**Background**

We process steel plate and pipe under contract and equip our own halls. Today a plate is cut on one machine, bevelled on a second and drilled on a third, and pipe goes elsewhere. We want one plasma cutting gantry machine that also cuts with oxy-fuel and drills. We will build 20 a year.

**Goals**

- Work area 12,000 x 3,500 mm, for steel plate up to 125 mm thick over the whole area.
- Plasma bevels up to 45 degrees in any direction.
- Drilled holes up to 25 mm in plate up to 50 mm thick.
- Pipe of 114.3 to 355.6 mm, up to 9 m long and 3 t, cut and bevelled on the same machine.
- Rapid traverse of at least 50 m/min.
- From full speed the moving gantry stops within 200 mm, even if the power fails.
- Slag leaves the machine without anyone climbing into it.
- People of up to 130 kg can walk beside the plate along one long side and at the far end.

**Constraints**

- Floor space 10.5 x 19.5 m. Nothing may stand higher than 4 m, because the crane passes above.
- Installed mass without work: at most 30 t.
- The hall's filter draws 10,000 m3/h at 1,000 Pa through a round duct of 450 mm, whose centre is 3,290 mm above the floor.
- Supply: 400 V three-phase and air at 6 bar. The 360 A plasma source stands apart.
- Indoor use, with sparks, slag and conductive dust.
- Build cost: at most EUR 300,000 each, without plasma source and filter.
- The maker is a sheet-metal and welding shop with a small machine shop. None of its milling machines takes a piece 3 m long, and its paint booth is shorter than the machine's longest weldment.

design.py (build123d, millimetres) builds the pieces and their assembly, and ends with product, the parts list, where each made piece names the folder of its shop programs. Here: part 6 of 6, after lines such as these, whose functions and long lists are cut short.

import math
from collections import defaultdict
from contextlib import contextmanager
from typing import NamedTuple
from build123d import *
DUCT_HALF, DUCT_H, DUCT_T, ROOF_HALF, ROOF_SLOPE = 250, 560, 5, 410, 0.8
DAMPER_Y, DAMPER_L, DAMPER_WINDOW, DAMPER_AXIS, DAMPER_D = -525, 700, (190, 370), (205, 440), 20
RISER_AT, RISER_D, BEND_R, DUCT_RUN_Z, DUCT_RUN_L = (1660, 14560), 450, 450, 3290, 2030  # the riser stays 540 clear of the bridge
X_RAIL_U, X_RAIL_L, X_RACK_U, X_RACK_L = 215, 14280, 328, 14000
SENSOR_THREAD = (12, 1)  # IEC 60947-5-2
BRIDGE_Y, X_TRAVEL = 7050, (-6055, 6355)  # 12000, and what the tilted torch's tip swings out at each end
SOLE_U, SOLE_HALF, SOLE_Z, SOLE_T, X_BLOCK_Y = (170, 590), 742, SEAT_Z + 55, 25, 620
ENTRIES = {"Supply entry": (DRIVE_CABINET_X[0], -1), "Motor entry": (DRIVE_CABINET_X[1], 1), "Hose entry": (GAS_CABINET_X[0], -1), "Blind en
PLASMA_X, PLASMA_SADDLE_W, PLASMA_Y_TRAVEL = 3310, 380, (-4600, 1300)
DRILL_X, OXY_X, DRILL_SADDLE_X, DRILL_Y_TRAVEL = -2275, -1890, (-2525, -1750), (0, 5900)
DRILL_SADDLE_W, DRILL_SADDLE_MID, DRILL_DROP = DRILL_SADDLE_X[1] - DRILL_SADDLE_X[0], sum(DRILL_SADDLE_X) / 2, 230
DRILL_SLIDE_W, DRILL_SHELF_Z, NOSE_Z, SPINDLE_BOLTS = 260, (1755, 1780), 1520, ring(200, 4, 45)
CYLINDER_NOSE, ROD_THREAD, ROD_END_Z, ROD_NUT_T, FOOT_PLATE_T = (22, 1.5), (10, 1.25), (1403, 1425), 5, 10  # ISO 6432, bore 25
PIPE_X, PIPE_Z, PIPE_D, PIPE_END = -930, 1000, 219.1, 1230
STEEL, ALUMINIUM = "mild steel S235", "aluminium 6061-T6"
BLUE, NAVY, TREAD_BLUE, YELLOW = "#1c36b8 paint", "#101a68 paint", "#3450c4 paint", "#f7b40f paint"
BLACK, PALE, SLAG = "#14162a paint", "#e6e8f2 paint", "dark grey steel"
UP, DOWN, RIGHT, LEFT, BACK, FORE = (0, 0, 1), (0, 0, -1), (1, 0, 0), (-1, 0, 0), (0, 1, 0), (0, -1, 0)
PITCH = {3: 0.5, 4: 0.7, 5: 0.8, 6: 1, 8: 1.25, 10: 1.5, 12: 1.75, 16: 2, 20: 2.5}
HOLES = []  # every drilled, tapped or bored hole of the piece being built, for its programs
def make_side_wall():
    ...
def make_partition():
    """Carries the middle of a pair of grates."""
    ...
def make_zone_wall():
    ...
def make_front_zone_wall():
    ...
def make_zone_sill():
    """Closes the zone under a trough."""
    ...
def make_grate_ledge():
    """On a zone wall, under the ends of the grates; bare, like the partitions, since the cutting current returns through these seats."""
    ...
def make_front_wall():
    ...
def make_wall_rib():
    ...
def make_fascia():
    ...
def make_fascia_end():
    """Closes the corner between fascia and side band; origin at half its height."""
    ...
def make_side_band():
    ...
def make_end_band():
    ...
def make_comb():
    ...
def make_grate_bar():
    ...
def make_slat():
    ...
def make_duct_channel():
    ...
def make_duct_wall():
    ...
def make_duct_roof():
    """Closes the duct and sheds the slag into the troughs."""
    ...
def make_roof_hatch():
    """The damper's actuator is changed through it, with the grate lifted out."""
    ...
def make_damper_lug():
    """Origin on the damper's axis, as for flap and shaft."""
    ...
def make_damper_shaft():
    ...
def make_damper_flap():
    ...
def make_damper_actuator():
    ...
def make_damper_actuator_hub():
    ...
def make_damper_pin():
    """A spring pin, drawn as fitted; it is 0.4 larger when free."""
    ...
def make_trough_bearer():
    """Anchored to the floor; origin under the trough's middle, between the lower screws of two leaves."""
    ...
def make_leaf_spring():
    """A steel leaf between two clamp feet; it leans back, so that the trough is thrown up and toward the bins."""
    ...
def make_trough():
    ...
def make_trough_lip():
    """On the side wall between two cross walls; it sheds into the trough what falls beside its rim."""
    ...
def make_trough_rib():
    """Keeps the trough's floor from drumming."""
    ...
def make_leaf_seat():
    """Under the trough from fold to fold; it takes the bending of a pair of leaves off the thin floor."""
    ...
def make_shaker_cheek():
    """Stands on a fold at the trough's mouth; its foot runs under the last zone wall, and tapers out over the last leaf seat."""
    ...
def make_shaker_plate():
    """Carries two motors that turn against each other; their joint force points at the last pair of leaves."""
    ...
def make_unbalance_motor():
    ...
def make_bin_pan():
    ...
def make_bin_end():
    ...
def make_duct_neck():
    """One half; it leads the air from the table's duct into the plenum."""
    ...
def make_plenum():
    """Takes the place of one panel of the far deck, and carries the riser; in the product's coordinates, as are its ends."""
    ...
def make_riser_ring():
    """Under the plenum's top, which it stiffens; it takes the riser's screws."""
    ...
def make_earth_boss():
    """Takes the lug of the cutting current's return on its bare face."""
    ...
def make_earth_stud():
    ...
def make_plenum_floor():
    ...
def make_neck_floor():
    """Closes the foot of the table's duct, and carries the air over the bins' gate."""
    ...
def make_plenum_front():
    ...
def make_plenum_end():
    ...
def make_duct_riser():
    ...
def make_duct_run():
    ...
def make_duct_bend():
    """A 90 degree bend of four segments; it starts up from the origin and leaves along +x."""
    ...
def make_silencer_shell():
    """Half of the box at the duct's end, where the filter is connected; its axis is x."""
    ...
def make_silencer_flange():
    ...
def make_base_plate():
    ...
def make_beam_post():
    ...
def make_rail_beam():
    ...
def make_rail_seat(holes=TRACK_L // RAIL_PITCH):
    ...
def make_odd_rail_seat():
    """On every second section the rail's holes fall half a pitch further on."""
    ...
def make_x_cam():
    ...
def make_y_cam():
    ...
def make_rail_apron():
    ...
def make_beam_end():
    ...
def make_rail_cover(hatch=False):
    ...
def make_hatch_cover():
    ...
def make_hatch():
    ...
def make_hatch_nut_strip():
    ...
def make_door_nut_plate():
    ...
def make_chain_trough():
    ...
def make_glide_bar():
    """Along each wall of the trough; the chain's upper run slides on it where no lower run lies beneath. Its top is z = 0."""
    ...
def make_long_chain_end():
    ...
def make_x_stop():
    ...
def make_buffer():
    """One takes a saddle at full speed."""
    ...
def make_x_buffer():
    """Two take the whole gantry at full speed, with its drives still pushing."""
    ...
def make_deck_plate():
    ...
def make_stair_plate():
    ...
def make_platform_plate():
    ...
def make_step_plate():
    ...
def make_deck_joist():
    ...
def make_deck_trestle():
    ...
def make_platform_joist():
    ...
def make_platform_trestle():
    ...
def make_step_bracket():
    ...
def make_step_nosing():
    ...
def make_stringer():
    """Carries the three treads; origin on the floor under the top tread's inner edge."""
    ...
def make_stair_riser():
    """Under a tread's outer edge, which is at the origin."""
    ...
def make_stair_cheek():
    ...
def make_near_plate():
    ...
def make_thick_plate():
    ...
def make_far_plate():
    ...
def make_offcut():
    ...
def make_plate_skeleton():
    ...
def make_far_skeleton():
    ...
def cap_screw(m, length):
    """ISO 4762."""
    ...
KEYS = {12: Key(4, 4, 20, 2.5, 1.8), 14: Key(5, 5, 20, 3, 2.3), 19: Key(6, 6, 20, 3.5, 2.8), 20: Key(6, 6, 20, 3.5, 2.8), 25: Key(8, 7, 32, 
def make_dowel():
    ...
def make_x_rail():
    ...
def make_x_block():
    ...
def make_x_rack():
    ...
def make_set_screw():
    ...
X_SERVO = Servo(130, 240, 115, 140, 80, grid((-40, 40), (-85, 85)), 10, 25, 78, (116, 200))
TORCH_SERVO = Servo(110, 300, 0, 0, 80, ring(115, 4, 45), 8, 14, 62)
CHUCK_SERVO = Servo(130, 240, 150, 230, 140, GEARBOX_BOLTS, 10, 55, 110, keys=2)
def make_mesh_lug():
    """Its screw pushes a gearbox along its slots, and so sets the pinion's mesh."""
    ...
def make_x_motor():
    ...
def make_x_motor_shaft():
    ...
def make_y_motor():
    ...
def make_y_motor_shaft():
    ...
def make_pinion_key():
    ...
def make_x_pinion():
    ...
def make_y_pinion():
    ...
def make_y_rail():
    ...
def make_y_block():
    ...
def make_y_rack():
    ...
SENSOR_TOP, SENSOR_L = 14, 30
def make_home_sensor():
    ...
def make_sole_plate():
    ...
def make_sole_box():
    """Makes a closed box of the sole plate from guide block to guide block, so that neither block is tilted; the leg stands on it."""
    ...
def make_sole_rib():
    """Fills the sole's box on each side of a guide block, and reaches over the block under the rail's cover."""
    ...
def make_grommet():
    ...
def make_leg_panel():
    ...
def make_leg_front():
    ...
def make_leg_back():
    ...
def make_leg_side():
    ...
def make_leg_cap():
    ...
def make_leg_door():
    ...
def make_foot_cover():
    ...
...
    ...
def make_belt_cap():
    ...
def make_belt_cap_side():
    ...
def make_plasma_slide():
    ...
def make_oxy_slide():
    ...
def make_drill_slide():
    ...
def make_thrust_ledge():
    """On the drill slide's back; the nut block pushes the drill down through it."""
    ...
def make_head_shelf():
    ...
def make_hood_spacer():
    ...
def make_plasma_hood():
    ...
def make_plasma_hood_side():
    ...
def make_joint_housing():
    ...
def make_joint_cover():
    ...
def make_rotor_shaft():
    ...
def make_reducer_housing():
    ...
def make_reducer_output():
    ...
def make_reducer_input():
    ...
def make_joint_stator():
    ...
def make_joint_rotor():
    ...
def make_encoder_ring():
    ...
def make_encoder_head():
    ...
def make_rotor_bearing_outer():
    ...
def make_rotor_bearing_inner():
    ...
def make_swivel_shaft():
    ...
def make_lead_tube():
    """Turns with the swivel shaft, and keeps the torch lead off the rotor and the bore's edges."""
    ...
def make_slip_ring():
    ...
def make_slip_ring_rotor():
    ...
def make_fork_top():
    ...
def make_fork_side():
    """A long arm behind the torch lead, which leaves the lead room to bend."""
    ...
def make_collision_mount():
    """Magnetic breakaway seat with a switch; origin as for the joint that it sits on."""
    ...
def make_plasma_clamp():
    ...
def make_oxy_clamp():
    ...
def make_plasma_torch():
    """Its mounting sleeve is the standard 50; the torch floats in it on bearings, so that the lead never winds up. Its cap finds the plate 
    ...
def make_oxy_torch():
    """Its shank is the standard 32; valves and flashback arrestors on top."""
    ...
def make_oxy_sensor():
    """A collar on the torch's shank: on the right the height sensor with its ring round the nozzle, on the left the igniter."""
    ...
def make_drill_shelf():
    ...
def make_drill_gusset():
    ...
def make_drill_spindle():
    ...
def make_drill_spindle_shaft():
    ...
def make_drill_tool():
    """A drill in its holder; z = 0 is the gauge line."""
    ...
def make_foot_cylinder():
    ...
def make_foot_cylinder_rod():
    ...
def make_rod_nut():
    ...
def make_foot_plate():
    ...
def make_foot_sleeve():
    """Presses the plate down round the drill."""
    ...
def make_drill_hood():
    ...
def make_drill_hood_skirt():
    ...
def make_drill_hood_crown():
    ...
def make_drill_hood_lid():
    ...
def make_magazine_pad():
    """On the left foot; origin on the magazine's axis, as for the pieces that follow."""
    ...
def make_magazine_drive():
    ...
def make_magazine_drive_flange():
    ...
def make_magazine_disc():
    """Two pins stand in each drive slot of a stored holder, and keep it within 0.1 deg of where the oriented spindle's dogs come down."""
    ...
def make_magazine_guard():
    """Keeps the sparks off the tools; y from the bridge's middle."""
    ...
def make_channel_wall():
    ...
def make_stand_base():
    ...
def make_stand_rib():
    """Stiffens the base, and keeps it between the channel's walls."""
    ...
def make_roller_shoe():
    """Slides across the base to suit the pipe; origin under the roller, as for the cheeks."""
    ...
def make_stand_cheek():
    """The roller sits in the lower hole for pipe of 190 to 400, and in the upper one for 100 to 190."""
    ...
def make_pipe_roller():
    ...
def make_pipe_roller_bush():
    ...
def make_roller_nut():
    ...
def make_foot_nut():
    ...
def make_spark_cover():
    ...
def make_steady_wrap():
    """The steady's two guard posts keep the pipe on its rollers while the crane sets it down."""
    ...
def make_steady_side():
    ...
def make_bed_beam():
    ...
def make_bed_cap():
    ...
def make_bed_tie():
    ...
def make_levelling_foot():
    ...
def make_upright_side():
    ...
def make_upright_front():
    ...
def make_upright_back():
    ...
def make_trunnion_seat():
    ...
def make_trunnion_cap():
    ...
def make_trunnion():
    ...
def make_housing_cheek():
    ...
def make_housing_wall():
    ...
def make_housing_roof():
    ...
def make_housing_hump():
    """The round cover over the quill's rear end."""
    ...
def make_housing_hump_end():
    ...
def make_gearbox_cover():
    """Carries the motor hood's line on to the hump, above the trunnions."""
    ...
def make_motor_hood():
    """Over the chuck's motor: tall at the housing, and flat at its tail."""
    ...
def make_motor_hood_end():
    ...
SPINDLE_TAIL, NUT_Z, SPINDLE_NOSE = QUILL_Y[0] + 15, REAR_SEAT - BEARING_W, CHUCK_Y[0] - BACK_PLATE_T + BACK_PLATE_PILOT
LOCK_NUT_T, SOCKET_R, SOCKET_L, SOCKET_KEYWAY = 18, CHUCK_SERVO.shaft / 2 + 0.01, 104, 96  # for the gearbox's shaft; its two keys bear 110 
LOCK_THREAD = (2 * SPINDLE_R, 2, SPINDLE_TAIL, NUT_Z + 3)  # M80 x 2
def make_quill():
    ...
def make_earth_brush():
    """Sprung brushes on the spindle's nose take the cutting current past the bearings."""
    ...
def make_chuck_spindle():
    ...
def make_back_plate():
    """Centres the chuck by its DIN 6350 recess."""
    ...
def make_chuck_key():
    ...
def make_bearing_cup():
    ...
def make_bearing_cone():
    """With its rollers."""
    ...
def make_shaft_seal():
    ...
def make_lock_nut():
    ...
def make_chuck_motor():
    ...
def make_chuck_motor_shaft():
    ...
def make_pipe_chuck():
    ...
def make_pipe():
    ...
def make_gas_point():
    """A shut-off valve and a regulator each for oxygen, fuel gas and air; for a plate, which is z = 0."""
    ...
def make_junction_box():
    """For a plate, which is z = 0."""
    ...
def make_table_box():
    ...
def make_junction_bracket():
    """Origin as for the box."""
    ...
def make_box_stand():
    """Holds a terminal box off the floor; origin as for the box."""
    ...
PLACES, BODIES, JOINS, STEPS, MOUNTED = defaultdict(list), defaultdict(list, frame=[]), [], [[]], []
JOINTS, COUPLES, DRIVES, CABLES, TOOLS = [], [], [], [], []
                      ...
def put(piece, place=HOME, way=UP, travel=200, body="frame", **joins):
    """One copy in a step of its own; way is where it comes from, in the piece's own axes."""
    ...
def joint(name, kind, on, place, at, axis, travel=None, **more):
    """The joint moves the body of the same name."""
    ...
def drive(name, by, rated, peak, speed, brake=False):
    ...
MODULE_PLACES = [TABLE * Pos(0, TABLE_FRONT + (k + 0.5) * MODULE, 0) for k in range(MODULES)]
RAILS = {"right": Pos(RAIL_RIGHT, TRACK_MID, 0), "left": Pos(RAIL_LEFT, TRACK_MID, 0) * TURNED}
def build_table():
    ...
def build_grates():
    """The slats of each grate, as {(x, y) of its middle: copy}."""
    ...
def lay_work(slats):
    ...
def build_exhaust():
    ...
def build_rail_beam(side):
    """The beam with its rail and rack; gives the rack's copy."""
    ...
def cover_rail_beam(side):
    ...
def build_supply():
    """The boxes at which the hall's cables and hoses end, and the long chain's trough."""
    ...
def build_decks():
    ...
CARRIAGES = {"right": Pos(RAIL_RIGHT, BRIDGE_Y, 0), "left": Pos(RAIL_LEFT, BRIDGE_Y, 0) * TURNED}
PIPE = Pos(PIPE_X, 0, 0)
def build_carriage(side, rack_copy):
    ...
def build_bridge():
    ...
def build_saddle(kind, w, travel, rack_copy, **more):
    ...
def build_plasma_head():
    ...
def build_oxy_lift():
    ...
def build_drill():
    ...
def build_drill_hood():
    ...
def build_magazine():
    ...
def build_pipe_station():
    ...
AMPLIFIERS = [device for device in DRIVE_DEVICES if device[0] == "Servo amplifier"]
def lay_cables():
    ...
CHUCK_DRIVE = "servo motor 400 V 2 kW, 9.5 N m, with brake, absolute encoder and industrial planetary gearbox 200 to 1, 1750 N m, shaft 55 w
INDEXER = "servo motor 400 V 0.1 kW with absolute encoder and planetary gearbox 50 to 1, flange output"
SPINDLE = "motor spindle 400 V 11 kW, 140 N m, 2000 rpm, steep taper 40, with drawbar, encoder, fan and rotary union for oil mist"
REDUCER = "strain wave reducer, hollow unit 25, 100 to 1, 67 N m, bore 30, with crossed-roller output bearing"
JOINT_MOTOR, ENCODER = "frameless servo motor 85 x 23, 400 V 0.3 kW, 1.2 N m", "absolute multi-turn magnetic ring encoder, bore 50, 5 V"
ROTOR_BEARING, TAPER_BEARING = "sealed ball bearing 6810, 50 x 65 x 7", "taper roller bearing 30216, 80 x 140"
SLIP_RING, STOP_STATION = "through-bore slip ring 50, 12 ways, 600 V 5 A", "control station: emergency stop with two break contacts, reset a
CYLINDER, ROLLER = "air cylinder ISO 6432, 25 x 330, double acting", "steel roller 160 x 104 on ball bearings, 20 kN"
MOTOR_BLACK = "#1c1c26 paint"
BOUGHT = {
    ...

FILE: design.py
    "Spindle drive": ("spindle servo drive 400 V 11 kW, 25 A, safe torque off", "aluminium", "dark grey paint", 7500),
    "Power supply": ("power supply 400 V to 24 V 20 A", "aluminium", "bright aluminium", 900),
    "Safety relay": ("two-channel safety relay 24 V, eight inputs, with instant and 0.5 s delayed outputs", "PA6", "yellow plastic", 300),
    "Contactor": ("contactor 400 V 50 A, coil 24 V", "PA6", "light grey plastic", 800),
    "Gas console": ("automatic gas console for plasma and oxy-fuel, with igniter output, 24 V", "steel", "light grey paint", 18000),
    "Ignition unit": ("plasma ignition unit 360 A in its own IP54 housing, with arc-voltage divider and ohmic plate sensing", "steel", "#d06a1c paint", 7000),
    "Valve island": ("valve island, six 5/2 valves, 24 V", "aluminium", "anodised aluminium", 1500),
    "Fuse block": ("three fuse switches 400 V: 25 A for the amplifiers, 25 A for the spindle, 6 A for the power supply", "PA6", "light grey plastic", 1400),
    "Filter fan": ("filter fan 24 V 15 W, 230 m3 an hour", "ABS", "light grey plastic", 900),
    "Exit filter": ("exit filter 224 x 184, frame with filter mat", "ABS", "light grey plastic", 300),
    **{name: ("split cable entry frame with rubber inserts, IP54, strain relief to EN 62444", "PA6", "black plastic", None) for name in ENTRIES},
    "Grommet": ("rubber grommet, hole 16, bore 7", "rubber EPDM", "black rubber", None),
    "Earth stud": ("weld-on earthing plate 32 with stud M6 and nut", "steel", "copper", None),
    "Earth brush": ("holder with two sprung copper-graphite brushes, 400 A", "brass", "brass", None),
    "Gas point": ("tapping point for oxygen, fuel gas and air, with shut-off valves, regulators and flashback arrestors", "aluminium", "anodised aluminium", 7000),
    "Hood spacer": ("hexagon standoff M5 x 70, male and female", "steel", "zinc steel", None),
    "Standoff": ("hexagon standoff M3 x 12, male and female", "brass", "nickel", 2),
    "Stop button": (STOP_STATION, "PC", "yellow plastic", 260), "Stop button head": (STOP_STATION, "PC", "red plastic", 20), "Push button": (STOP_STATION, "PC", "black plastic", 10),
    "Pendant": ("jog pendant with eight buttons, 24 V", "PC", YELLOW, 900),
    "Timing belt": ("timing belt 5M GT, 25 wide, 525 long", "rubber", "black rubber", 40),
    "Reducer housing": (REDUCER, "alloy steel", "grey steel", 1400), "Reducer output": (REDUCER, "bearing steel", "bright steel", 420), "Reducer input": (REDUCER, "alloy steel", "bright steel", 220),
    "Joint stator": (JOINT_MOTOR, "electrical steel M270-35A", "copper", 520), "Joint rotor": (JOINT_MOTOR, "steel", "nickel", 170),
    "Encoder ring": (ENCODER, "stainless steel 430", "black plastic", 30), "Encoder head": (ENCODER, "FR4", "green plastic", 14),
    "Rotor bearing outer": (ROTOR_BEARING, "bearing steel", "bright steel", 32), "Rotor bearing inner": (ROTOR_BEARING, "bearing steel", "bright steel", 20),
    "Slip ring": (SLIP_RING, "aluminium", "black anodised aluminium", 450), "Slip ring rotor": (SLIP_RING, "aluminium", "anodised aluminium", 200),
    "Lead tube": ("PVC tube 28 x 25, 305 long", "PVC", "grey plastic", None),
    "Collision mount": ("magnetic breakaway torch mount with switch, reseats within 0.5", "aluminium", "anodised aluminium", 700),
    "Plasma torch": ("plasma machine torch 360 A with ohmic contact cap, in a rotational mounting sleeve 50", "stainless steel 304", "bright steel", 2200),
    "Oxy torch": ("oxy-fuel machine torch, shank 32, with valves and flashback arrestors", "brass", "brass", 1900),
    "Drill spindle": (SPINDLE, "steel", "dark grey paint", 78000), "Drill spindle shaft": (SPINDLE, "alloy steel", "ground steel", 14000),
    "Drill tool": ("tool holder DIN 69871 AD, steep taper 40, with oil-hole drill 20", "alloy steel", "bright steel", 2200),
    "Foot cylinder": (CYLINDER, "aluminium", "anodised aluminium", 520), "Foot cylinder rod": (CYLINDER, "stainless steel 304", "bright steel", 380),
    "Magazine drive": (INDEXER, "aluminium", MOTOR_BLACK, 2600), "Magazine drive flange": (INDEXER, "alloy steel", "bright steel", 700),
    "Pipe roller": (ROLLER, "steel C45", "bright steel", 14000), "Pipe roller bush": (ROLLER, "steel C45", "bright steel", 600),
    "Levelling foot": ("levelling foot M20, base 120 with anchor holes", "steel", "zinc steel", 1600),
    "Bearing cup": (TAPER_BEARING, "bearing steel", "bright steel", 560), "Bearing cone": (TAPER_BEARING, "bearing steel", "bright steel", 1080),
    "Shaft seal": ("shaft seal 100 x 140 x 12", "rubber NBR", "black rubber", 110),
    "Lock nut": ("lock nut KMK16 with locking device, M80 x 2", "steel C45", "blackened steel", 400),
    "Chuck motor": (CHUCK_DRIVE, "aluminium", MOTOR_BLACK, 34000), "Chuck motor shaft": (CHUCK_DRIVE, "alloy steel", "bright steel", 3000),
    "Pipe chuck": ("self-centring three-jaw chuck 400, DIN 6350, clamp range 30 to 400", "steel C45", "bright steel", 98000),
    "Junction box": ("terminal box 300 x 430 x 190, IP65, with main switch and fuses", "steel", BLUE, 9000),
    "Pipe": ("steel pipe 219.1 x 8, the work", STEEL, "#6a4c56 paint", None),
    "Near plate": ("steel plate 20, the work", STEEL, "#a9a6b8 paint", None), "Far plate": ("steel plate 20, the work", STEEL, "#b4b6c8 paint", None),
    "Thick plate": ("steel plate 40, partly cut, the work", STEEL, "#9c8494 paint", None), "Offcut": ("offcut of steel plate 20", STEEL, "#9a98b0 paint", None),
    "Plate skeleton": ("steel plate 15, partly cut, the work", STEEL, "#b9a5a8 paint", None), "Far skeleton": ("skeleton of steel plate 15", STEEL, "#a0a0b0 paint", None),
}
for kind, feed, motor, grams in (("Torch", TORCH_FEED, "servo motor 400 V 0.75 kW, 2.4 N m, with holding brake and absolute encoder", 7000), ("Drill", DRILL_FEED, "servo motor 400 V 2 kW, 9.5 N m, with holding brake and absolute encoder", 12000)):
    screw, support = f"ball screw and nut {feed.d} x {feed.lead}, thread 625 long", f"fixed bearing unit FK{feed.journal}, angular-contact pair with lock nut"
    BOUGHT |= {f"{kind} ball screw": (screw, "bearing steel", "bright steel", None), f"{kind} ball nut": (screw, "bearing steel", "grey steel", None),
               f"{kind} bearing unit": (support, "steel", "blackened steel", None), f"{kind} bearing core": (support, "bearing steel", "bright steel", None),
               f"{kind} lift motor": (motor, "aluminium", MOTOR_BLACK, grams), f"{kind} lift motor shaft": (motor, "steel", "bright steel", None),
               f"{kind} motor pulley": (f"timing pulley 5M GT, 24 teeth, bore {feed.servo.shaft}", "steel", "blackened steel", None),
               f"{kind} screw pulley": (f"timing pulley 5M GT, 48 teeth, bore {feed.end}", "steel", "blackened steel", None)}
for piece, d in {"Pinion key": X_SERVO.shaft, "Torch motor key": TORCH_SERVO.shaft, "Torch screw key": TORCH_FEED.end, "Drill pulley key": DRILL_FEED.end, "Chuck key": CHUCK_SERVO.shaft}.items():
    BOUGHT[piece] = (f"parallel key DIN6885 A {KEYS[d].w} x {KEYS[d].h} x {KEYS[d].l}", "steel C45", "bright steel", None)
STANDARD = {"Set screw": "ISO4026 M6x6", "Roller nut": "ISO4032 M20", "Foot nut": "ISO4032 M20", "Rod nut": "ISO4035 M10x1.25", "Dowel": "ISO2338 5x20"}
STUDS = {"Home sensor": (*SENSOR_THREAD, 0, -SENSOR_L), "Hood spacer": (5, PITCH[5], 0, -8), "Standoff": (3, PITCH[3], 0, -5), "Foot cylinder": (*CYLINDER_NOSE, 0, -22),
         "Foot cylinder rod": (*ROD_THREAD, *[z - DRILL_SHELF_Z[1] for z in ROD_END_Z]), "Levelling foot": (20, PITCH[20], 40, -70)}  # thread, pitch, from z, to z


def build():
    build_table()
    stands = build_pipe_station()
    slats = build_grates()
    build_exhaust()
    racks = {side: build_rail_beam(side) for side in RAILS}
    joint("gantry", "slide", "frame", CARRIAGES["right"], (X_RAIL_U, 0, SOLE_Z), BACK, X_TRAVEL)
    for side in RAILS:
        drive("gantry", build_carriage(side, racks[side]), 1880, 5600, 933, True)  # 6.7 N m x 10 x 0.9 on the pinion
        cover_rail_beam(side)
    build_supply()
    build_decks()
    build_magazine()
    y_rack = build_bridge()
    build_saddle("Plasma", PLASMA_SADDLE_W, PLASMA_Y_TRAVEL, y_rack)
    build_saddle("Drill", DRILL_SADDLE_W, DRILL_Y_TRAVEL, y_rack, after={"plasma y": PLASMA_Y_TRAVEL[1]})
    build_plasma_head()
    build_drill()
    build_drill_hood()
    build_oxy_lift()
    for y, base in stands.items():
        put("Spark cover", PIPE * Pos(0, y, 0), travel=500, rests=[base])
    lay_work(slats)
    lay_cables()


SHOW = [{"move": {"gantry": -4500, "drill y": 2900, "damper 1": 60, "magazine": 60}, "seconds": 1.2},
        {"move": {"drill z": -188, "pressure foot": 20, "spindle": 1080}, "seconds": 0.6},
        {"move": {"drill z": 0, "pressure foot": 0, "spindle": 2160, "oxy z": -230}, "seconds": 0.5},
        {"move": {"oxy z": 0, "drill y": 0, "plasma y": -2500, "plasma z": -180}, "seconds": 0.9},
        {"move": {"tilt": 45}, "seconds": 0.3},
        {"move": {"plasma z": -260}, "seconds": 0.2},
        {"move": {"swivel": 360, "plasma y": -2900, "gantry": -4900}, "seconds": 1},
        {"move": {"swivel": 450, "plasma y": PIPE_X - PLASMA_X, "gantry": -5640}, "seconds": 0.7},
        {"move": {"chuck": 360}, "seconds": 1}]

# ---------------------------------------------------------------- what is made, by material and finish
MADE = {
    (STEEL, BLUE): ["Side wall", "Trough lip", "Zone wall", "Front zone wall", "Zone sill", "Front wall", "Duct channel", "Duct wall", "Duct roof", "Roof hatch", "Damper lug",
        "Damper shaft", "Damper flap", "Trough bearer", "Bin pan", "Bin end", "Duct neck", "Plenum", "Riser ring", "Plenum floor", "Neck floor",
        "Plenum front", "Plenum end", "Base plate", "Beam post", "Rail beam", "Rail seat", "Odd rail seat", "X cam", "Rail apron", "Beam end", "Rail cover",
        "Hatch cover", "Hatch", "Hatch nut strip", "X stop", "Step nosing", "Stair riser", "Stand base", "Stand rib", "Steady wrap", "Steady side", "Junction bracket"],
    (STEEL, NAVY): ["Wall rib", "Silencer shell", "Silencer flange", "Chain trough", "Glide bar", "Deck joist", "Deck trestle", "Platform joist", "Platform trestle", "Step bracket",
        "Stringer", "Stair cheek", "Channel wall", "Bed beam", "Bed cap", "Bed tie", "Upright side", "Upright front", "Upright back", "Trunnion seat", "Trunnion cap",
        "Trunnion", "Box stand"],
    (STEEL, BLACK): ["Fascia", "Fascia end", "Side band", "End band"],
    (STEEL, SLAG): ["Comb", "Grate bar", "Slat", "Trough", "Trough rib", "Leaf seat", "Shaker cheek", "Shaker plate", "Partition", "Grate ledge", "Earth boss"],
    (STEEL, YELLOW): ["Y cam", "Door nut plate", "Sole plate", "Sole rib", "Leg panel", "Leg front", "Leg back", "Leg side", "Leg cap", "Leg door", "Foot cover",
        "Foot end", "Chain mast", "Bridge channel", "Diaphragm", "Bridge top", "Bridge end", "Chain tray", "Cabinet bracket", "Tray bracket", "Drive cabinet",
        "Gas cabinet", "Drive cabinet door", "Gas cabinet door", "Cabinet end", "Pendant arm", "Plasma saddle base", "Drill saddle base", "Plasma saddle face",
        "Drill saddle face", "Plasma saddle lid", "Drill saddle lid", "Saddle cheek", "Hood rib", "Lift column", "Rail riser", "Belt cap", "Belt cap side", "Oxy slide",
        "Drill slide", "Thrust ledge", "Plasma hood", "Plasma hood side", "Drill shelf", "Drill gusset", "Drill hood", "Drill hood skirt", "Drill hood crown",
        "Drill hood lid", "Magazine pad", "Magazine guard", "Roller shoe", "Stand cheek", "Housing cheek", "Housing wall", "Housing roof", "Housing hump",
        "Housing hump end", "Motor hood", "Motor hood end", "Quill", "Sole box", "Mesh lug", "Right chain tray", "Chain divider", "Chain glide", "Chain anchor",
        "Barrier arm", "Front barrier arm", "Gearbox cover", "Ignition plate", "Plasma cheek", "Striker", "Lift stop"],
    (STEEL, PALE): ["Drive panel", "Gas panel", "Spark cover"],
    ("FR4", "green"): ["IO board"],
    (ALUMINIUM, "anodised aluminium"): ["Torch head plate", "Torch nut block", "Drill head plate", "Drill nut block", "Plasma clamp", "Oxy clamp"],
    (ALUMINIUM, "black anodised aluminium"): ["Plasma slide", "Head shelf", "Joint housing", "Joint cover", "Fork top"],
    (ALUMINIUM, YELLOW): ["Fork side"],
    ("steel C45", "bright steel"): ["Rotor shaft", "Chuck spindle", "Back plate"],
    (STEEL, "zinc steel"): ["Swivel shaft", "Foot plate", "Foot sleeve", "Magazine disc"],
}
PROPS = ["Near plate", "Thick plate", "Far plate", "Offcut", "Plate skeleton", "Far skeleton", "Pipe"]
THREADS = defaultdict(list)


def copies(piece, make, *sizes):
    """Builds the piece once, notes its threads, and gives it at each of its places."""
    HOLES.clear()
    shape = make(*sizes)
    for h in HOLES:
        if h.kind in ("tapped", "blind"):
            THREADS[piece].append({"male": False, "d": h.d, "pitch": h.pitch, "from": list(h.at), "to": list(h.at + h.along * h.depth)})
    if piece in STUDS:
        m, pitch, z0, z1 = STUDS[piece]
        THREADS[piece].append({"male": True, "d": m, "pitch": pitch, "from": [0, 0, z0], "to": [0, 0, z1]})
    return [place * shape for place in PLACES[piece]]


def piece_list():
    pieces = {name: {"folder": name.lower().replace(" ", "_"), "material": material, "finish": finish} for (material, finish), names in MADE.items() for name in names}
    for name, (sold_as, material, finish, grams) in BOUGHT.items():
        pieces[name] = {"bought": sold_as, "material": material, "finish": finish, "threads": THREADS[name], **({"grams": grams} if grams else {})}
    for name in PROPS:
        pieces[name]["prop"] = True
    pieces["Timing belt"]["flexible"] = True
    pieces["Lock nut"]["threads"] = [{"male": False, "d": LOCK_THREAD[0], "pitch": LOCK_THREAD[1], "from": [0, 0, NUT_Z - LOCK_NUT_T], "to": [0, 0, NUT_Z]}]
    pieces |= {name: {"bought": size} for name, size in STANDARD.items()}
    return pieces | {name: {"bought": name.replace("Screw", "ISO4762")} for name in PLACES if name.startswith("Screw")}


if __name__ == "__main__":
    build()
    assembly = Compound(children=[
        *copies("Side wall", make_side_wall),  # Side wall
        *copies("Partition", make_partition),  # Partition
        *copies("Zone wall", make_zone_wall),  # Zone wall
        *copies("Front zone wall", make_front_zone_wall),  # Front zone wall
        *copies("Zone sill", make_zone_sill),  # Zone sill
        *copies("Grate ledge", make_grate_ledge),  # Grate ledge
        *copies("Front wall", make_front_wall),  # Front wall
        *copies("Wall rib", make_wall_rib),  # Wall rib
        *copies("Fascia", make_fascia),  # Fascia
        *copies("Fascia end", make_fascia_end),  # Fascia end
        *copies("Side band", make_side_band),  # Side band
        *copies("End band", make_end_band),  # End band
        *copies("Comb", make_comb),  # Comb
        *copies("Grate bar", make_grate_bar),  # Grate bar
        *copies("Slat", make_slat),  # Slat
        *copies("Duct channel", make_duct_channel),  # Duct channel
        *copies("Duct wall", make_duct_wall),  # Duct wall
        *copies("Duct roof", make_duct_roof),  # Duct roof
        *copies("Roof hatch", make_roof_hatch),  # Roof hatch
        *copies("Damper lug", make_damper_lug),  # Damper lug
        *copies("Damper shaft", make_damper_shaft),  # Damper shaft
        *copies("Damper flap", make_damper_flap),  # Damper flap
        *copies("Damper actuator", make_damper_actuator),  # Damper actuator
        *copies("Damper actuator hub", make_damper_actuator_hub),  # Damper actuator hub
        *copies("Damper pin", make_damper_pin),  # Damper pin
        *copies("Trough bearer", make_trough_bearer),  # Trough bearer
        *copies("Leaf spring", make_leaf_spring),  # Leaf spring
        *copies("Trough lip", make_trough_lip),  # Trough lip
        *copies("Trough", make_trough),  # Trough
        *copies("Trough rib", make_trough_rib),  # Trough rib
        *copies("Leaf seat", make_leaf_seat),  # Leaf seat
        *copies("Shaker cheek", make_shaker_cheek),  # Shaker cheek
        *copies("Shaker plate", make_shaker_plate),  # Shaker plate
        *copies("Unbalance motor", make_unbalance_motor),  # Unbalance motor
        *copies("Bin pan", make_bin_pan),  # Bin pan
        *copies("Bin end", make_bin_end),  # Bin end
        *copies("Duct neck", make_duct_neck),  # Duct neck
        *copies("Plenum", make_plenum),  # Plenum
        *copies("Riser ring", make_riser_ring),  # Riser ring
        *copies("Earth boss", make_earth_boss),  # Earth boss
        *copies("Earth stud", make_earth_stud),  # Earth stud
        *copies("Plenum floor", make_plenum_floor),  # Plenum floor
        *copies("Neck floor", make_neck_floor),  # Neck floor
        *copies("Plenum front", make_plenum_front),  # Plenum front
        *copies("Plenum end", make_plenum_end),  # Plenum end
        *copies("Duct riser", make_duct_riser),  # Duct riser
        *copies("Duct run", make_duct_run),  # Duct run
        *copies("Duct bend", make_duct_bend),  # Duct bend
        *copies("Silencer shell", make_silencer_shell),  # Silencer shell
        *copies("Silencer flange", make_silencer_flange),  # Silencer flange
        *copies("Base plate", make_base_plate),  # Base plate
        *copies("Beam post", make_beam_post),  # Beam post
        *copies("Rail beam", make_rail_beam),  # Rail beam
        *copies("Rail seat", make_rail_seat),  # Rail seat
        *copies("Odd rail seat", make_odd_rail_seat),  # Odd rail seat
        *copies("X cam", make_x_cam),  # X cam
        *copies("Y cam", make_y_cam),  # Y cam
        *copies("Rail apron", make_rail_apron),  # Rail apron
        *copies("Beam end", make_beam_end),  # Beam end
        *copies("Rail cover", make_rail_cover),  # Rail cover
        *copies("Hatch cover", make_hatch_cover),  # Hatch cover
        *copies("Hatch", make_hatch),  # Hatch
        *copies("Hatch nut strip", make_hatch_nut_strip),  # Hatch nut strip
        *copies("Door nut plate", make_door_nut_plate),  # Door nut plate
        *copies("Chain trough", make_chain_trough),  # Chain trough
        *copies("Glide bar", make_glide_bar),  # Glide bar
        *copies("Long chain end", make_long_chain_end),  # Long chain end
        *copies("X stop", make_x_stop),  # X stop
        *copies("Buffer", make_buffer),  # Buffer
        *copies("X buffer", make_x_buffer),  # X buffer
        *copies("Deck plate", make_deck_plate),  # Deck plate
        *copies("Stair plate", make_stair_plate),  # Stair plate
        *copies("Platform plate", make_platform_plate),  # Platform plate
        *copies("Step plate", make_step_plate),  # Step plate
        *copies("Deck joist", make_deck_joist),  # Deck joist
        *copies("Deck trestle", make_deck_trestle),  # Deck trestle
        *copies("Platform joist", make_platform_joist),  # Platform joist
        *copies("Platform trestle", make_platform_trestle),  # Platform trestle
        *copies("Step bracket", make_step_bracket),  # Step bracket
        *copies("Step nosing", make_step_nosing),  # Step nosing
        *copies("Stringer", make_stringer),  # Stringer
        *copies("Stair riser", make_stair_riser),  # Stair riser
        *copies("Stair cheek", make_stair_cheek),  # Stair cheek
        *copies("Near plate", make_near_plate),  # Near plate
        *copies("Thick plate", make_thick_plate),  # Thick plate
        *copies("Far plate", make_far_plate),  # Far plate
        *copies("Offcut", make_offcut),  # Offcut
        *copies("Plate skeleton", make_plate_skeleton),  # Plate skeleton
        *copies("Far skeleton", make_far_skeleton),  # Far skeleton
        *copies("X rail", make_x_rail),  # X rail
        *copies("X block", make_x_block),  # X block
        *copies("X rack", make_x_rack),  # X rack
        *copies("Set screw", make_set_screw),  # Set screw
        *copies("Dowel", make_dowel),  # Dowel
        *copies("X motor", make_x_motor),  # X motor
        *copies("X motor shaft", make_x_motor_shaft),  # X motor shaft
        *copies("Y motor", make_y_motor),  # Y motor
        *copies("Y motor shaft", make_y_motor_shaft),  # Y motor shaft
        *copies("Pinion key", make_pinion_key),  # Pinion key
        *copies("X pinion", make_x_pinion),  # X pinion
        *copies("Y pinion", make_y_pinion),  # Y pinion
        *copies("Y rail", make_y_rail),  # Y rail
        *copies("Y block", make_y_block),  # Y block
        *copies("Y rack", make_y_rack),  # Y rack
        *copies("Home sensor", make_home_sensor),  # Home sensor
        *copies("Sole plate", make_sole_plate),  # Sole plate
        *copies("Sole rib", make_sole_rib),  # Sole rib
        *copies("Sole box", make_sole_box),  # Sole box
        *copies("Mesh lug", make_mesh_lug),  # Mesh lug
        *copies("Grommet", make_grommet),  # Grommet
        *copies("Leg panel", make_leg_panel),  # Leg panel
        *copies("Leg front", make_leg_front),  # Leg front
        *copies("Leg back", make_leg_back),  # Leg back
        *copies("Leg side", make_leg_side),  # Leg side
        *copies("Leg cap", make_leg_cap),  # Leg cap
        *copies("Leg door", make_leg_door),  # Leg door
        *copies("Foot cover", make_foot_cover),  # Foot cover
        *copies("Foot end", make_foot_end),  # Foot end
        *copies("Chain mast", make_chain_mast),  # Chain mast
        *copies("Bridge channel", make_bridge_channel),  # Bridge channel
        *copies("Diaphragm", make_diaphragm),  # Diaphragm
        *copies("Bridge top", make_bridge_top),  # Bridge top
        *copies("Bridge end", make_bridge_end),  # Bridge end
        *copies("Chain tray", make_chain_tray),  # Chain tray
        *copies("Right chain tray", make_right_chain_tray),  # Right chain tray
        *copies("Chain divider", make_chain_divider),  # Chain divider
        *copies("Chain glide", make_chain_glide),  # Chain glide
        *copies("Chain anchor", make_chain_anchor),  # Chain anchor
        *copies("Chain end", make_chain_end),  # Chain end
        *copies("Barrier arm", make_barrier_arm),  # Barrier arm
        *copies("Front barrier arm", make_front_barrier_arm),  # Front barrier arm
        *copies("Light barrier", make_light_barrier),  # Light barrier
        *copies("Reflector", make_reflector),  # Reflector
        *copies("Cabinet bracket", make_cabinet_bracket),  # Cabinet bracket
        *copies("Tray bracket", make_tray_bracket),  # Tray bracket
        *copies("Filter fan", make_filter_fan),  # Filter fan
        *copies("Exit filter", make_exit_filter),  # Exit filter
        *copies("Drive cabinet", make_drive_cabinet),  # Drive cabinet
        *copies("Gas cabinet", make_gas_cabinet),  # Gas cabinet
        *copies("Drive cabinet door", make_drive_cabinet_door),  # Drive cabinet door
        *copies("Gas cabinet door", make_gas_cabinet_door),  # Gas cabinet door
        *copies("Cabinet end", make_cabinet_end),  # Cabinet end
        *copies("Supply entry", make_supply_entry),  # Supply entry
        *copies("Motor entry", make_motor_entry),  # Motor entry
        *copies("Hose entry", make_hose_entry),  # Hose entry
        *copies("Blind entry", make_blind_entry),  # Blind entry
        *copies("Drive panel", make_drive_panel),  # Drive panel
        *copies("Gas panel", make_gas_panel),  # Gas panel
        *copies("Servo amplifier", make_servo_amplifier),  # Servo amplifier
        *copies("Spindle drive", make_spindle_drive),  # Spindle drive
        *copies("Power supply", make_power_supply),  # Power supply
        *copies("Safety relay", make_safety_relay),  # Safety relay
        *copies("Contactor", make_contactor),  # Contactor
        *copies("Fuse block", make_fuse_block),  # Fuse block
        *copies("Gas console", make_gas_console),  # Gas console
        *copies("Ignition unit", make_ignition_unit),  # Ignition unit
        *copies("Ignition plate", make_ignition_plate),  # Ignition plate
        *copies("Braking resistor", make_braking_resistor),  # Braking resistor
        *copies("Backup unit", make_backup_unit),  # Backup unit
        *copies("Mist unit", make_mist_unit),  # Mist unit
        *copies("Valve island", make_valve_island),  # Valve island
        *copies("IO board", make_io_board),  # IO board
        *copies("Standoff", make_standoff),  # Standoff
        *copies("Stop button", make_stop_button),  # Stop button
        *copies("Stop button head", make_stop_button_head),  # Stop button head
        *copies("Push button", make_push_button),  # Push button
        *copies("Pendant arm", make_pendant_arm),  # Pendant arm
        *copies("Pendant", make_pendant),  # Pendant
        *copies("Plasma saddle base", make_plasma_saddle_base),  # Plasma saddle base
        *copies("Drill saddle base", make_drill_saddle_base),  # Drill saddle base
        *copies("Plasma saddle face", make_plasma_saddle_face),  # Plasma saddle face
        *copies("Drill saddle face", make_drill_saddle_face),  # Drill saddle face
        *copies("Plasma saddle lid", make_plasma_saddle_lid),  # Plasma saddle lid
        *copies("Drill saddle lid", make_drill_saddle_lid),  # Drill saddle lid
        *copies("Saddle cheek", make_saddle_cheek),  # Saddle cheek
        *copies("Plasma cheek", make_plasma_cheek),  # Plasma cheek
        *copies("Striker", make_striker),  # Striker
        *copies("Hood rib", make_hood_rib),  # Hood rib
        *copies("Lift column", make_lift_column),  # Lift column
        *copies("Rail riser", make_rail_riser),  # Rail riser
        *copies("Lift stop", make_lift_stop),  # Lift stop
        *copies("Z rail", make_z_rail),  # Z rail
        *copies("Z block", make_z_block),  # Z block
        *copies("Timing belt", make_timing_belt),  # Timing belt
        *copies("Torch head plate", make_torch_head_plate),  # Torch head plate
        *copies("Torch nut block", make_torch_nut_block),  # Torch nut block
        *copies("Torch ball screw", make_torch_ball_screw),  # Torch ball screw
        *copies("Torch ball nut", make_torch_ball_nut),  # Torch ball nut
        *copies("Torch bearing unit", make_torch_bearing_unit),  # Torch bearing unit
        *copies("Torch bearing core", make_torch_bearing_core),  # Torch bearing core
        *copies("Torch lift motor", make_torch_lift_motor),  # Torch lift motor
        *copies("Torch lift motor shaft", make_torch_lift_motor_shaft),  # Torch lift motor shaft
        *copies("Torch motor pulley", make_torch_motor_pulley),  # Torch motor pulley
        *copies("Torch screw pulley", make_torch_screw_pulley),  # Torch screw pulley
        *copies("Torch motor key", make_torch_motor_key),  # Torch motor key
        *copies("Torch screw key", make_torch_screw_key),  # Torch screw key
        *copies("Drill pulley key", make_drill_pulley_key),  # Drill pulley key
        *copies("Drill head plate", make_drill_head_plate),  # Drill head plate
        *copies("Drill nut block", make_drill_nut_block),  # Drill nut block
        *copies("Drill ball screw", make_drill_ball_screw),  # Drill ball screw
        *copies("Drill ball nut", make_drill_ball_nut),  # Drill ball nut
        *copies("Drill bearing unit", make_drill_bearing_unit),  # Drill bearing unit
        *copies("Drill bearing core", make_drill_bearing_core),  # Drill bearing core
        *copies("Drill lift motor", make_drill_lift_motor),  # Drill lift motor
        *copies("Drill lift motor shaft", make_drill_lift_motor_shaft),  # Drill lift motor shaft
        *copies("Drill motor pulley", make_drill_motor_pulley),  # Drill motor pulley
        *copies("Drill screw pulley", make_drill_screw_pulley),  # Drill screw pulley
        *copies("Belt cap", make_belt_cap),  # Belt cap
        *copies("Belt cap side", make_belt_cap_side),  # Belt cap side
        *copies("Plasma slide", make_plasma_slide),  # Plasma slide
        *copies("Oxy slide", make_oxy_slide),  # Oxy slide
        *copies("Drill slide", make_drill_slide),  # Drill slide
        *copies("Thrust ledge", make_thrust_ledge),  # Thrust ledge
        *copies("Head shelf", make_head_shelf),  # Head shelf
        *copies("Hood spacer", make_hood_spacer),  # Hood spacer
        *copies("Plasma hood", make_plasma_hood),  # Plasma hood
        *copies("Plasma hood side", make_plasma_hood_side),  # Plasma hood side
        *copies("Joint housing", make_joint_housing),  # Joint housing
        *copies("Joint cover", make_joint_cover),  # Joint cover
        *copies("Rotor shaft", make_rotor_shaft),  # Rotor shaft
        *copies("Reducer housing", make_reducer_housing),  # Reducer housing
        *copies("Reducer output", make_reducer_output),  # Reducer output
        *copies("Reducer input", make_reducer_input),  # Reducer input
        *copies("Joint stator", make_joint_stator),  # Joint stator
        *copies("Joint rotor", make_joint_rotor),  # Joint rotor
        *copies("Encoder ring", make_encoder_ring),  # Encoder ring
        *copies("Encoder head", make_encoder_head),  # Encoder head
        *copies("Rotor bearing outer", make_rotor_bearing_outer),  # Rotor bearing outer
        *copies("Rotor bearing inner", make_rotor_bearing_inner),  # Rotor bearing inner
        *copies("Swivel shaft", make_swivel_shaft),  # Swivel shaft
        *copies("Lead tube", make_lead_tube),  # Lead tube
        *copies("Slip ring", make_slip_ring),  # Slip ring
        *copies("Slip ring rotor", make_slip_ring_rotor),  # Slip ring rotor
        *copies("Fork top", make_fork_top),  # Fork top
        *copies("Fork side", make_fork_side),  # Fork side
        *copies("Collision mount", make_collision_mount),  # Collision mount
        *copies("Plasma clamp", make_plasma_clamp),  # Plasma clamp
        *copies("Oxy clamp", make_oxy_clamp),  # Oxy clamp
        *copies("Plasma torch", make_plasma_torch),  # Plasma torch
        *copies("Oxy torch", make_oxy_torch),  # Oxy torch
        *copies("Oxy sensor", make_oxy_sensor),  # Oxy sensor
        *copies("Drill shelf", make_drill_shelf),  # Drill shelf
        *copies("Drill gusset", make_drill_gusset),  # Drill gusset
        *copies("Drill spindle", make_drill_spindle),  # Drill spindle
        *copies("Drill spindle shaft", make_drill_spindle_shaft),  # Drill spindle shaft
        *copies("Drill tool", make_drill_tool),  # Drill tool
        *copies("Foot cylinder", make_foot_cylinder),  # Foot cylinder
        *copies("Foot cylinder rod", make_foot_cylinder_rod),  # Foot cylinder rod
        *copies("Rod nut", make_rod_nut),  # Rod nut
        *copies("Foot plate", make_foot_plate),  # Foot plate
        *copies("Foot sleeve", make_foot_sleeve),  # Foot sleeve
        *copies("Drill hood", make_drill_hood),  # Drill hood
        *copies("Drill hood skirt", make_drill_hood_skirt),  # Drill hood skirt
        *copies("Drill hood crown", make_drill_hood_crown),  # Drill hood crown
        *copies("Drill hood lid", make_drill_hood_lid),  # Drill hood lid
        *copies("Magazine pad", make_magazine_pad),  # Magazine pad
        *copies("Magazine drive", make_magazine_drive),  # Magazine drive
        *copies("Magazine drive flange", make_magazine_drive_flange),  # Magazine drive flange
        *copies("Magazine disc", make_magazine_disc),  # Magazine disc
        *copies("Magazine guard", make_magazine_guard),  # Magazine guard
        *copies("Channel wall", make_channel_wall),  # Channel wall
        *copies("Stand base", make_stand_base),  # Stand base
        *copies("Stand rib", make_stand_rib),  # Stand rib
        *copies("Roller shoe", make_roller_shoe),  # Roller shoe
        *copies("Stand cheek", make_stand_cheek),  # Stand cheek
        *copies("Pipe roller", make_pipe_roller),  # Pipe roller
        *copies("Pipe roller bush", make_pipe_roller_bush),  # Pipe roller bush
        *copies("Roller nut", make_roller_nut),  # Roller nut
        *copies("Foot nut", make_foot_nut),  # Foot nut
        *copies("Spark cover", make_spark_cover),  # Spark cover
        *copies("Steady wrap", make_steady_wrap),  # Steady wrap
        *copies("Steady side", make_steady_side),  # Steady side
        *copies("Bed beam", make_bed_beam),  # Bed beam
        *copies("Bed cap", make_bed_cap),  # Bed cap
        *copies("Bed tie", make_bed_tie),  # Bed tie
        *copies("Levelling foot", make_levelling_foot),  # Levelling foot
        *copies("Upright side", make_upright_side),  # Upright side
        *copies("Upright front", make_upright_front),  # Upright front
        *copies("Upright back", make_upright_back),  # Upright back
        *copies("Trunnion seat", make_trunnion_seat),  # Trunnion seat
        *copies("Trunnion cap", make_trunnion_cap),  # Trunnion cap
        *copies("Trunnion", make_trunnion),  # Trunnion
        *copies("Housing cheek", make_housing_cheek),  # Housing cheek
        *copies("Housing wall", make_housing_wall),  # Housing wall
        *copies("Housing roof", make_housing_roof),  # Housing roof
        *copies("Housing hump", make_housing_hump),  # Housing hump
        *copies("Housing hump end", make_housing_hump_end),  # Housing hump end
        *copies("Gearbox cover", make_gearbox_cover),  # Gearbox cover
        *copies("Motor hood", make_motor_hood),  # Motor hood
        *copies("Motor hood end", make_motor_hood_end),  # Motor hood end
        *copies("Quill", make_quill),  # Quill
        *copies("Earth brush", make_earth_brush),  # Earth brush
        *copies("Chuck spindle", make_chuck_spindle),  # Chuck spindle
        *copies("Back plate", make_back_plate),  # Back plate
        *copies("Chuck key", make_chuck_key),  # Chuck key
        *copies("Bearing cup", make_bearing_cup),  # Bearing cup
        *copies("Bearing cone", make_bearing_cone),  # Bearing cone
        *copies("Shaft seal", make_shaft_seal),  # Shaft seal
        *copies("Lock nut", make_lock_nut),  # Lock nut
        *copies("Chuck motor", make_chuck_motor),  # Chuck motor
        *copies("Chuck motor shaft", make_chuck_motor_shaft),  # Chuck motor shaft
        *copies("Pipe chuck", make_pipe_chuck),  # Pipe chuck
        *copies("Pipe", make_pipe),  # Pipe
        *copies("Gas point", make_gas_point),  # Gas point
        *copies("Junction box", make_junction_box),  # Junction box
        *copies("Table box", make_table_box),  # Table box
        *copies("Junction bracket", make_junction_bracket),  # Junction bracket
        *copies("Box stand", make_box_stand),  # Box stand
        *copies("Screw M3x6", cap_screw, 3, 6),  # Screw M3x6
        *copies("Screw M3x10", cap_screw, 3, 10),  # Screw M3x10
        *copies("Screw M4x10", cap_screw, 4, 10),  # Screw M4x10
        *copies("Screw M4x16", cap_screw, 4, 16),  # Screw M4x16
        *copies("Screw M4x20", cap_screw, 4, 20),  # Screw M4x20
        *copies("Screw M5x8", cap_screw, 5, 8),  # Screw M5x8
        *copies("Screw M5x10", cap_screw, 5, 10),  # Screw M5x10
        *copies("Screw M5x12", cap_screw, 5, 12),  # Screw M5x12
        *copies("Screw M5x16", cap_screw, 5, 16),  # Screw M5x16
        *copies("Screw M5x25", cap_screw, 5, 25),  # Screw M5x25
        *copies("Screw M5x30", cap_screw, 5, 30),  # Screw M5x30
        *copies("Screw M5x40", cap_screw, 5, 40),  # Screw M5x40
        *copies("Screw M5x70", cap_screw, 5, 70),  # Screw M5x70
        *copies("Screw M6x12", cap_screw, 6, 12),  # Screw M6x12
        *copies("Screw M6x16", cap_screw, 6, 16),  # Screw M6x16
        *copies("Screw M6x20", cap_screw, 6, 20),  # Screw M6x20
        *copies("Screw M6x25", cap_screw, 6, 25),  # Screw M6x25
        *copies("Screw M6x30", cap_screw, 6, 30),  # Screw M6x30
        *copies("Screw M6x35", cap_screw, 6, 35),  # Screw M6x35
        *copies("Screw M8x12", cap_screw, 8, 12),  # Screw M8x12
        *copies("Screw M8x16", cap_screw, 8, 16),  # Screw M8x16
        *copies("Screw M8x20", cap_screw, 8, 20),  # Screw M8x20
        *copies("Screw M8x25", cap_screw, 8, 25),  # Screw M8x25
        *copies("Screw M8x30", cap_screw, 8, 30),  # Screw M8x30
        *copies("Screw M8x35", cap_screw, 8, 35),  # Screw M8x35
        *copies("Screw M8x40", cap_screw, 8, 40),  # Screw M8x40
        *copies("Screw M10x16", cap_screw, 10, 16),  # Screw M10x16
        *copies("Screw M10x30", cap_screw, 10, 30),  # Screw M10x30
        *copies("Screw M10x40", cap_screw, 10, 40),  # Screw M10x40
        *copies("Screw M12x20", cap_screw, 12, 20),  # Screw M12x20
        *copies("Screw M12x35", cap_screw, 12, 35),  # Screw M12x35
        *copies("Screw M12x30", cap_screw, 12, 30),  # Screw M12x30
        *copies("Screw M12x40", cap_screw, 12, 40),  # Screw M12x40
        *copies("Screw M12x45", cap_screw, 12, 45),  # Screw M12x45
        *copies("Screw M16x30", cap_screw, 16, 30),  # Screw M16x30
        *copies("Screw M16x35", cap_screw, 16, 35),  # Screw M16x35
        *copies("Screw M16x40", cap_screw, 16, 40),  # Screw M16x40
        *copies("Screw M16x150", cap_screw, 16, 150),  # Screw M16x150
        *copies("Screw M20x160", cap_screw, 20, 160),  # Screw M20x160
    ])
    product = {
        "name": "Plate and pipe cutting gantry 12000 x 3500 with plasma bevel head, oxy-fuel torch and drill",
        "yearly": 20,
        "pieces": piece_list(),
        "bodies": dict(BODIES),
        "joins": JOINS,  # all screws and set screws are set with thread locker
        "joints": JOINTS,
        "couples": COUPLES,
        "drives": DRIVES,
        "tools": TOOLS,
        # Supply, from the hall's cabinet and plasma source to the feed box, and through the long chain:
        #   400 V three-phase 50 A, 4 x 10 mm2 -> contactor -> fuses -> five two-axis amplifiers (2 x 6 A, 18 A peak) and spindle drive (25 A);
        #   their joined DC links brake into the braking resistor
        #   the power supply's fuse is tapped ahead of the contactor; the earth core goes on to the studs of mounting plates and doors
        #   24 V 20 A from the power supply -> fan, and back-up -> safety relay -> IO board (0.7 A), seven brakes (0.5 to 1 A each), light barriers, gas console and valve island
        #   cutting current 360 A, 95 mm2 with its coolant -> ignition unit -> torch; back through slats, combs, the bare ledges and partitions and the
        #   welded table to the bare earth boss and the table's box, or through pipe, chuck and brushes to the headstock's box; 95 mm2 from each to the feed box
        #   from the gas point: oxygen and fuel gas -> gas console -> oxy-fuel torch; plasma gases from the console -> torch lead;
        #   air at 6 bar -> valve island -> pressure foot, drawbar and mist unit (-> rotary union -> drill), and -> table's box -> dampers
        # Each motor has one cable for power, brake and encoder:
        #   amplifier 1: both gantry motors (4 x 1.5 mm2); 2: plasma traverse and lift; 3: swivel, and tilt through the slip ring;
        #   4: drill traverse and feed; 5: oxy-fuel lift and magazine; spindle drive: spindle (4 x 4 mm2)
        #   the chuck's amplifier stands in the hall's cabinet, and reaches it through the feed box and the headstock's box
        # IO board: the four home sensors, which also serve as limit switches; plate contact and arc voltage from the ignition unit; the oxy-fuel
        #   torch's height sensor; the valves of console and island. The console fires the oxy-fuel igniter. The board's bus runs with the stop circuit
        # Stop circuit, two channels: both buttons on the bridge, the pendant, the light barriers and the torch's collision switch have their own leads to
        #   the safety relay; the headstock's button and the console's reach it through the feed box and the long chain;
        #   the back-up's contact opens the circuit when the mains fail
        #   at once the relay shuts the gas valves, stops the plasma source and the shakers, and has all amplifiers, the chuck's too, brake at peak torque
        #   (the gantry stands after 120 mm and 0.25 s); 0.5 s later it takes away their torque, drops the contactor and lets the spring brakes close
        # The table's box gets 400 V, bus, stop circuit and air along the floor; it starts four unbalance motors (400 V 0.9 A), switches the six
        #   dampers (24 V and air), and earths both rail beams
        "cables": CABLES,
        "order": STEPS[0],
        "show": SHOW,
        "stands": False,
        "mounted": MOUNTED,  # on the hall's floor; anchors and grout belong to the hall
        "carries": [{"on": ["Slat-11"], "newtons": 2150}, {"on": ["Pipe roller-3", "Pipe roller-4"], "newtons": 20000}, {"on": ["Deck plate-1"], "newtons": 1500}],
        "spec": {"grams": 27_600_000, "volts": 400,
                 "flows": [{"of": "air", "bar": 0.01, "bore": 150, "open": {"damper 1": 60}, "shut": {"damper 1": 0}, "out": [*RISER_AT, DUCT_RUN_Z - BEND_R],
                            "in": point(MODULE_PLACES[0], (DUCT_HALF - DUCT_T / 2, DAMPER_Y, sum(DAMPER_WINDOW) / 2))}]},
    }
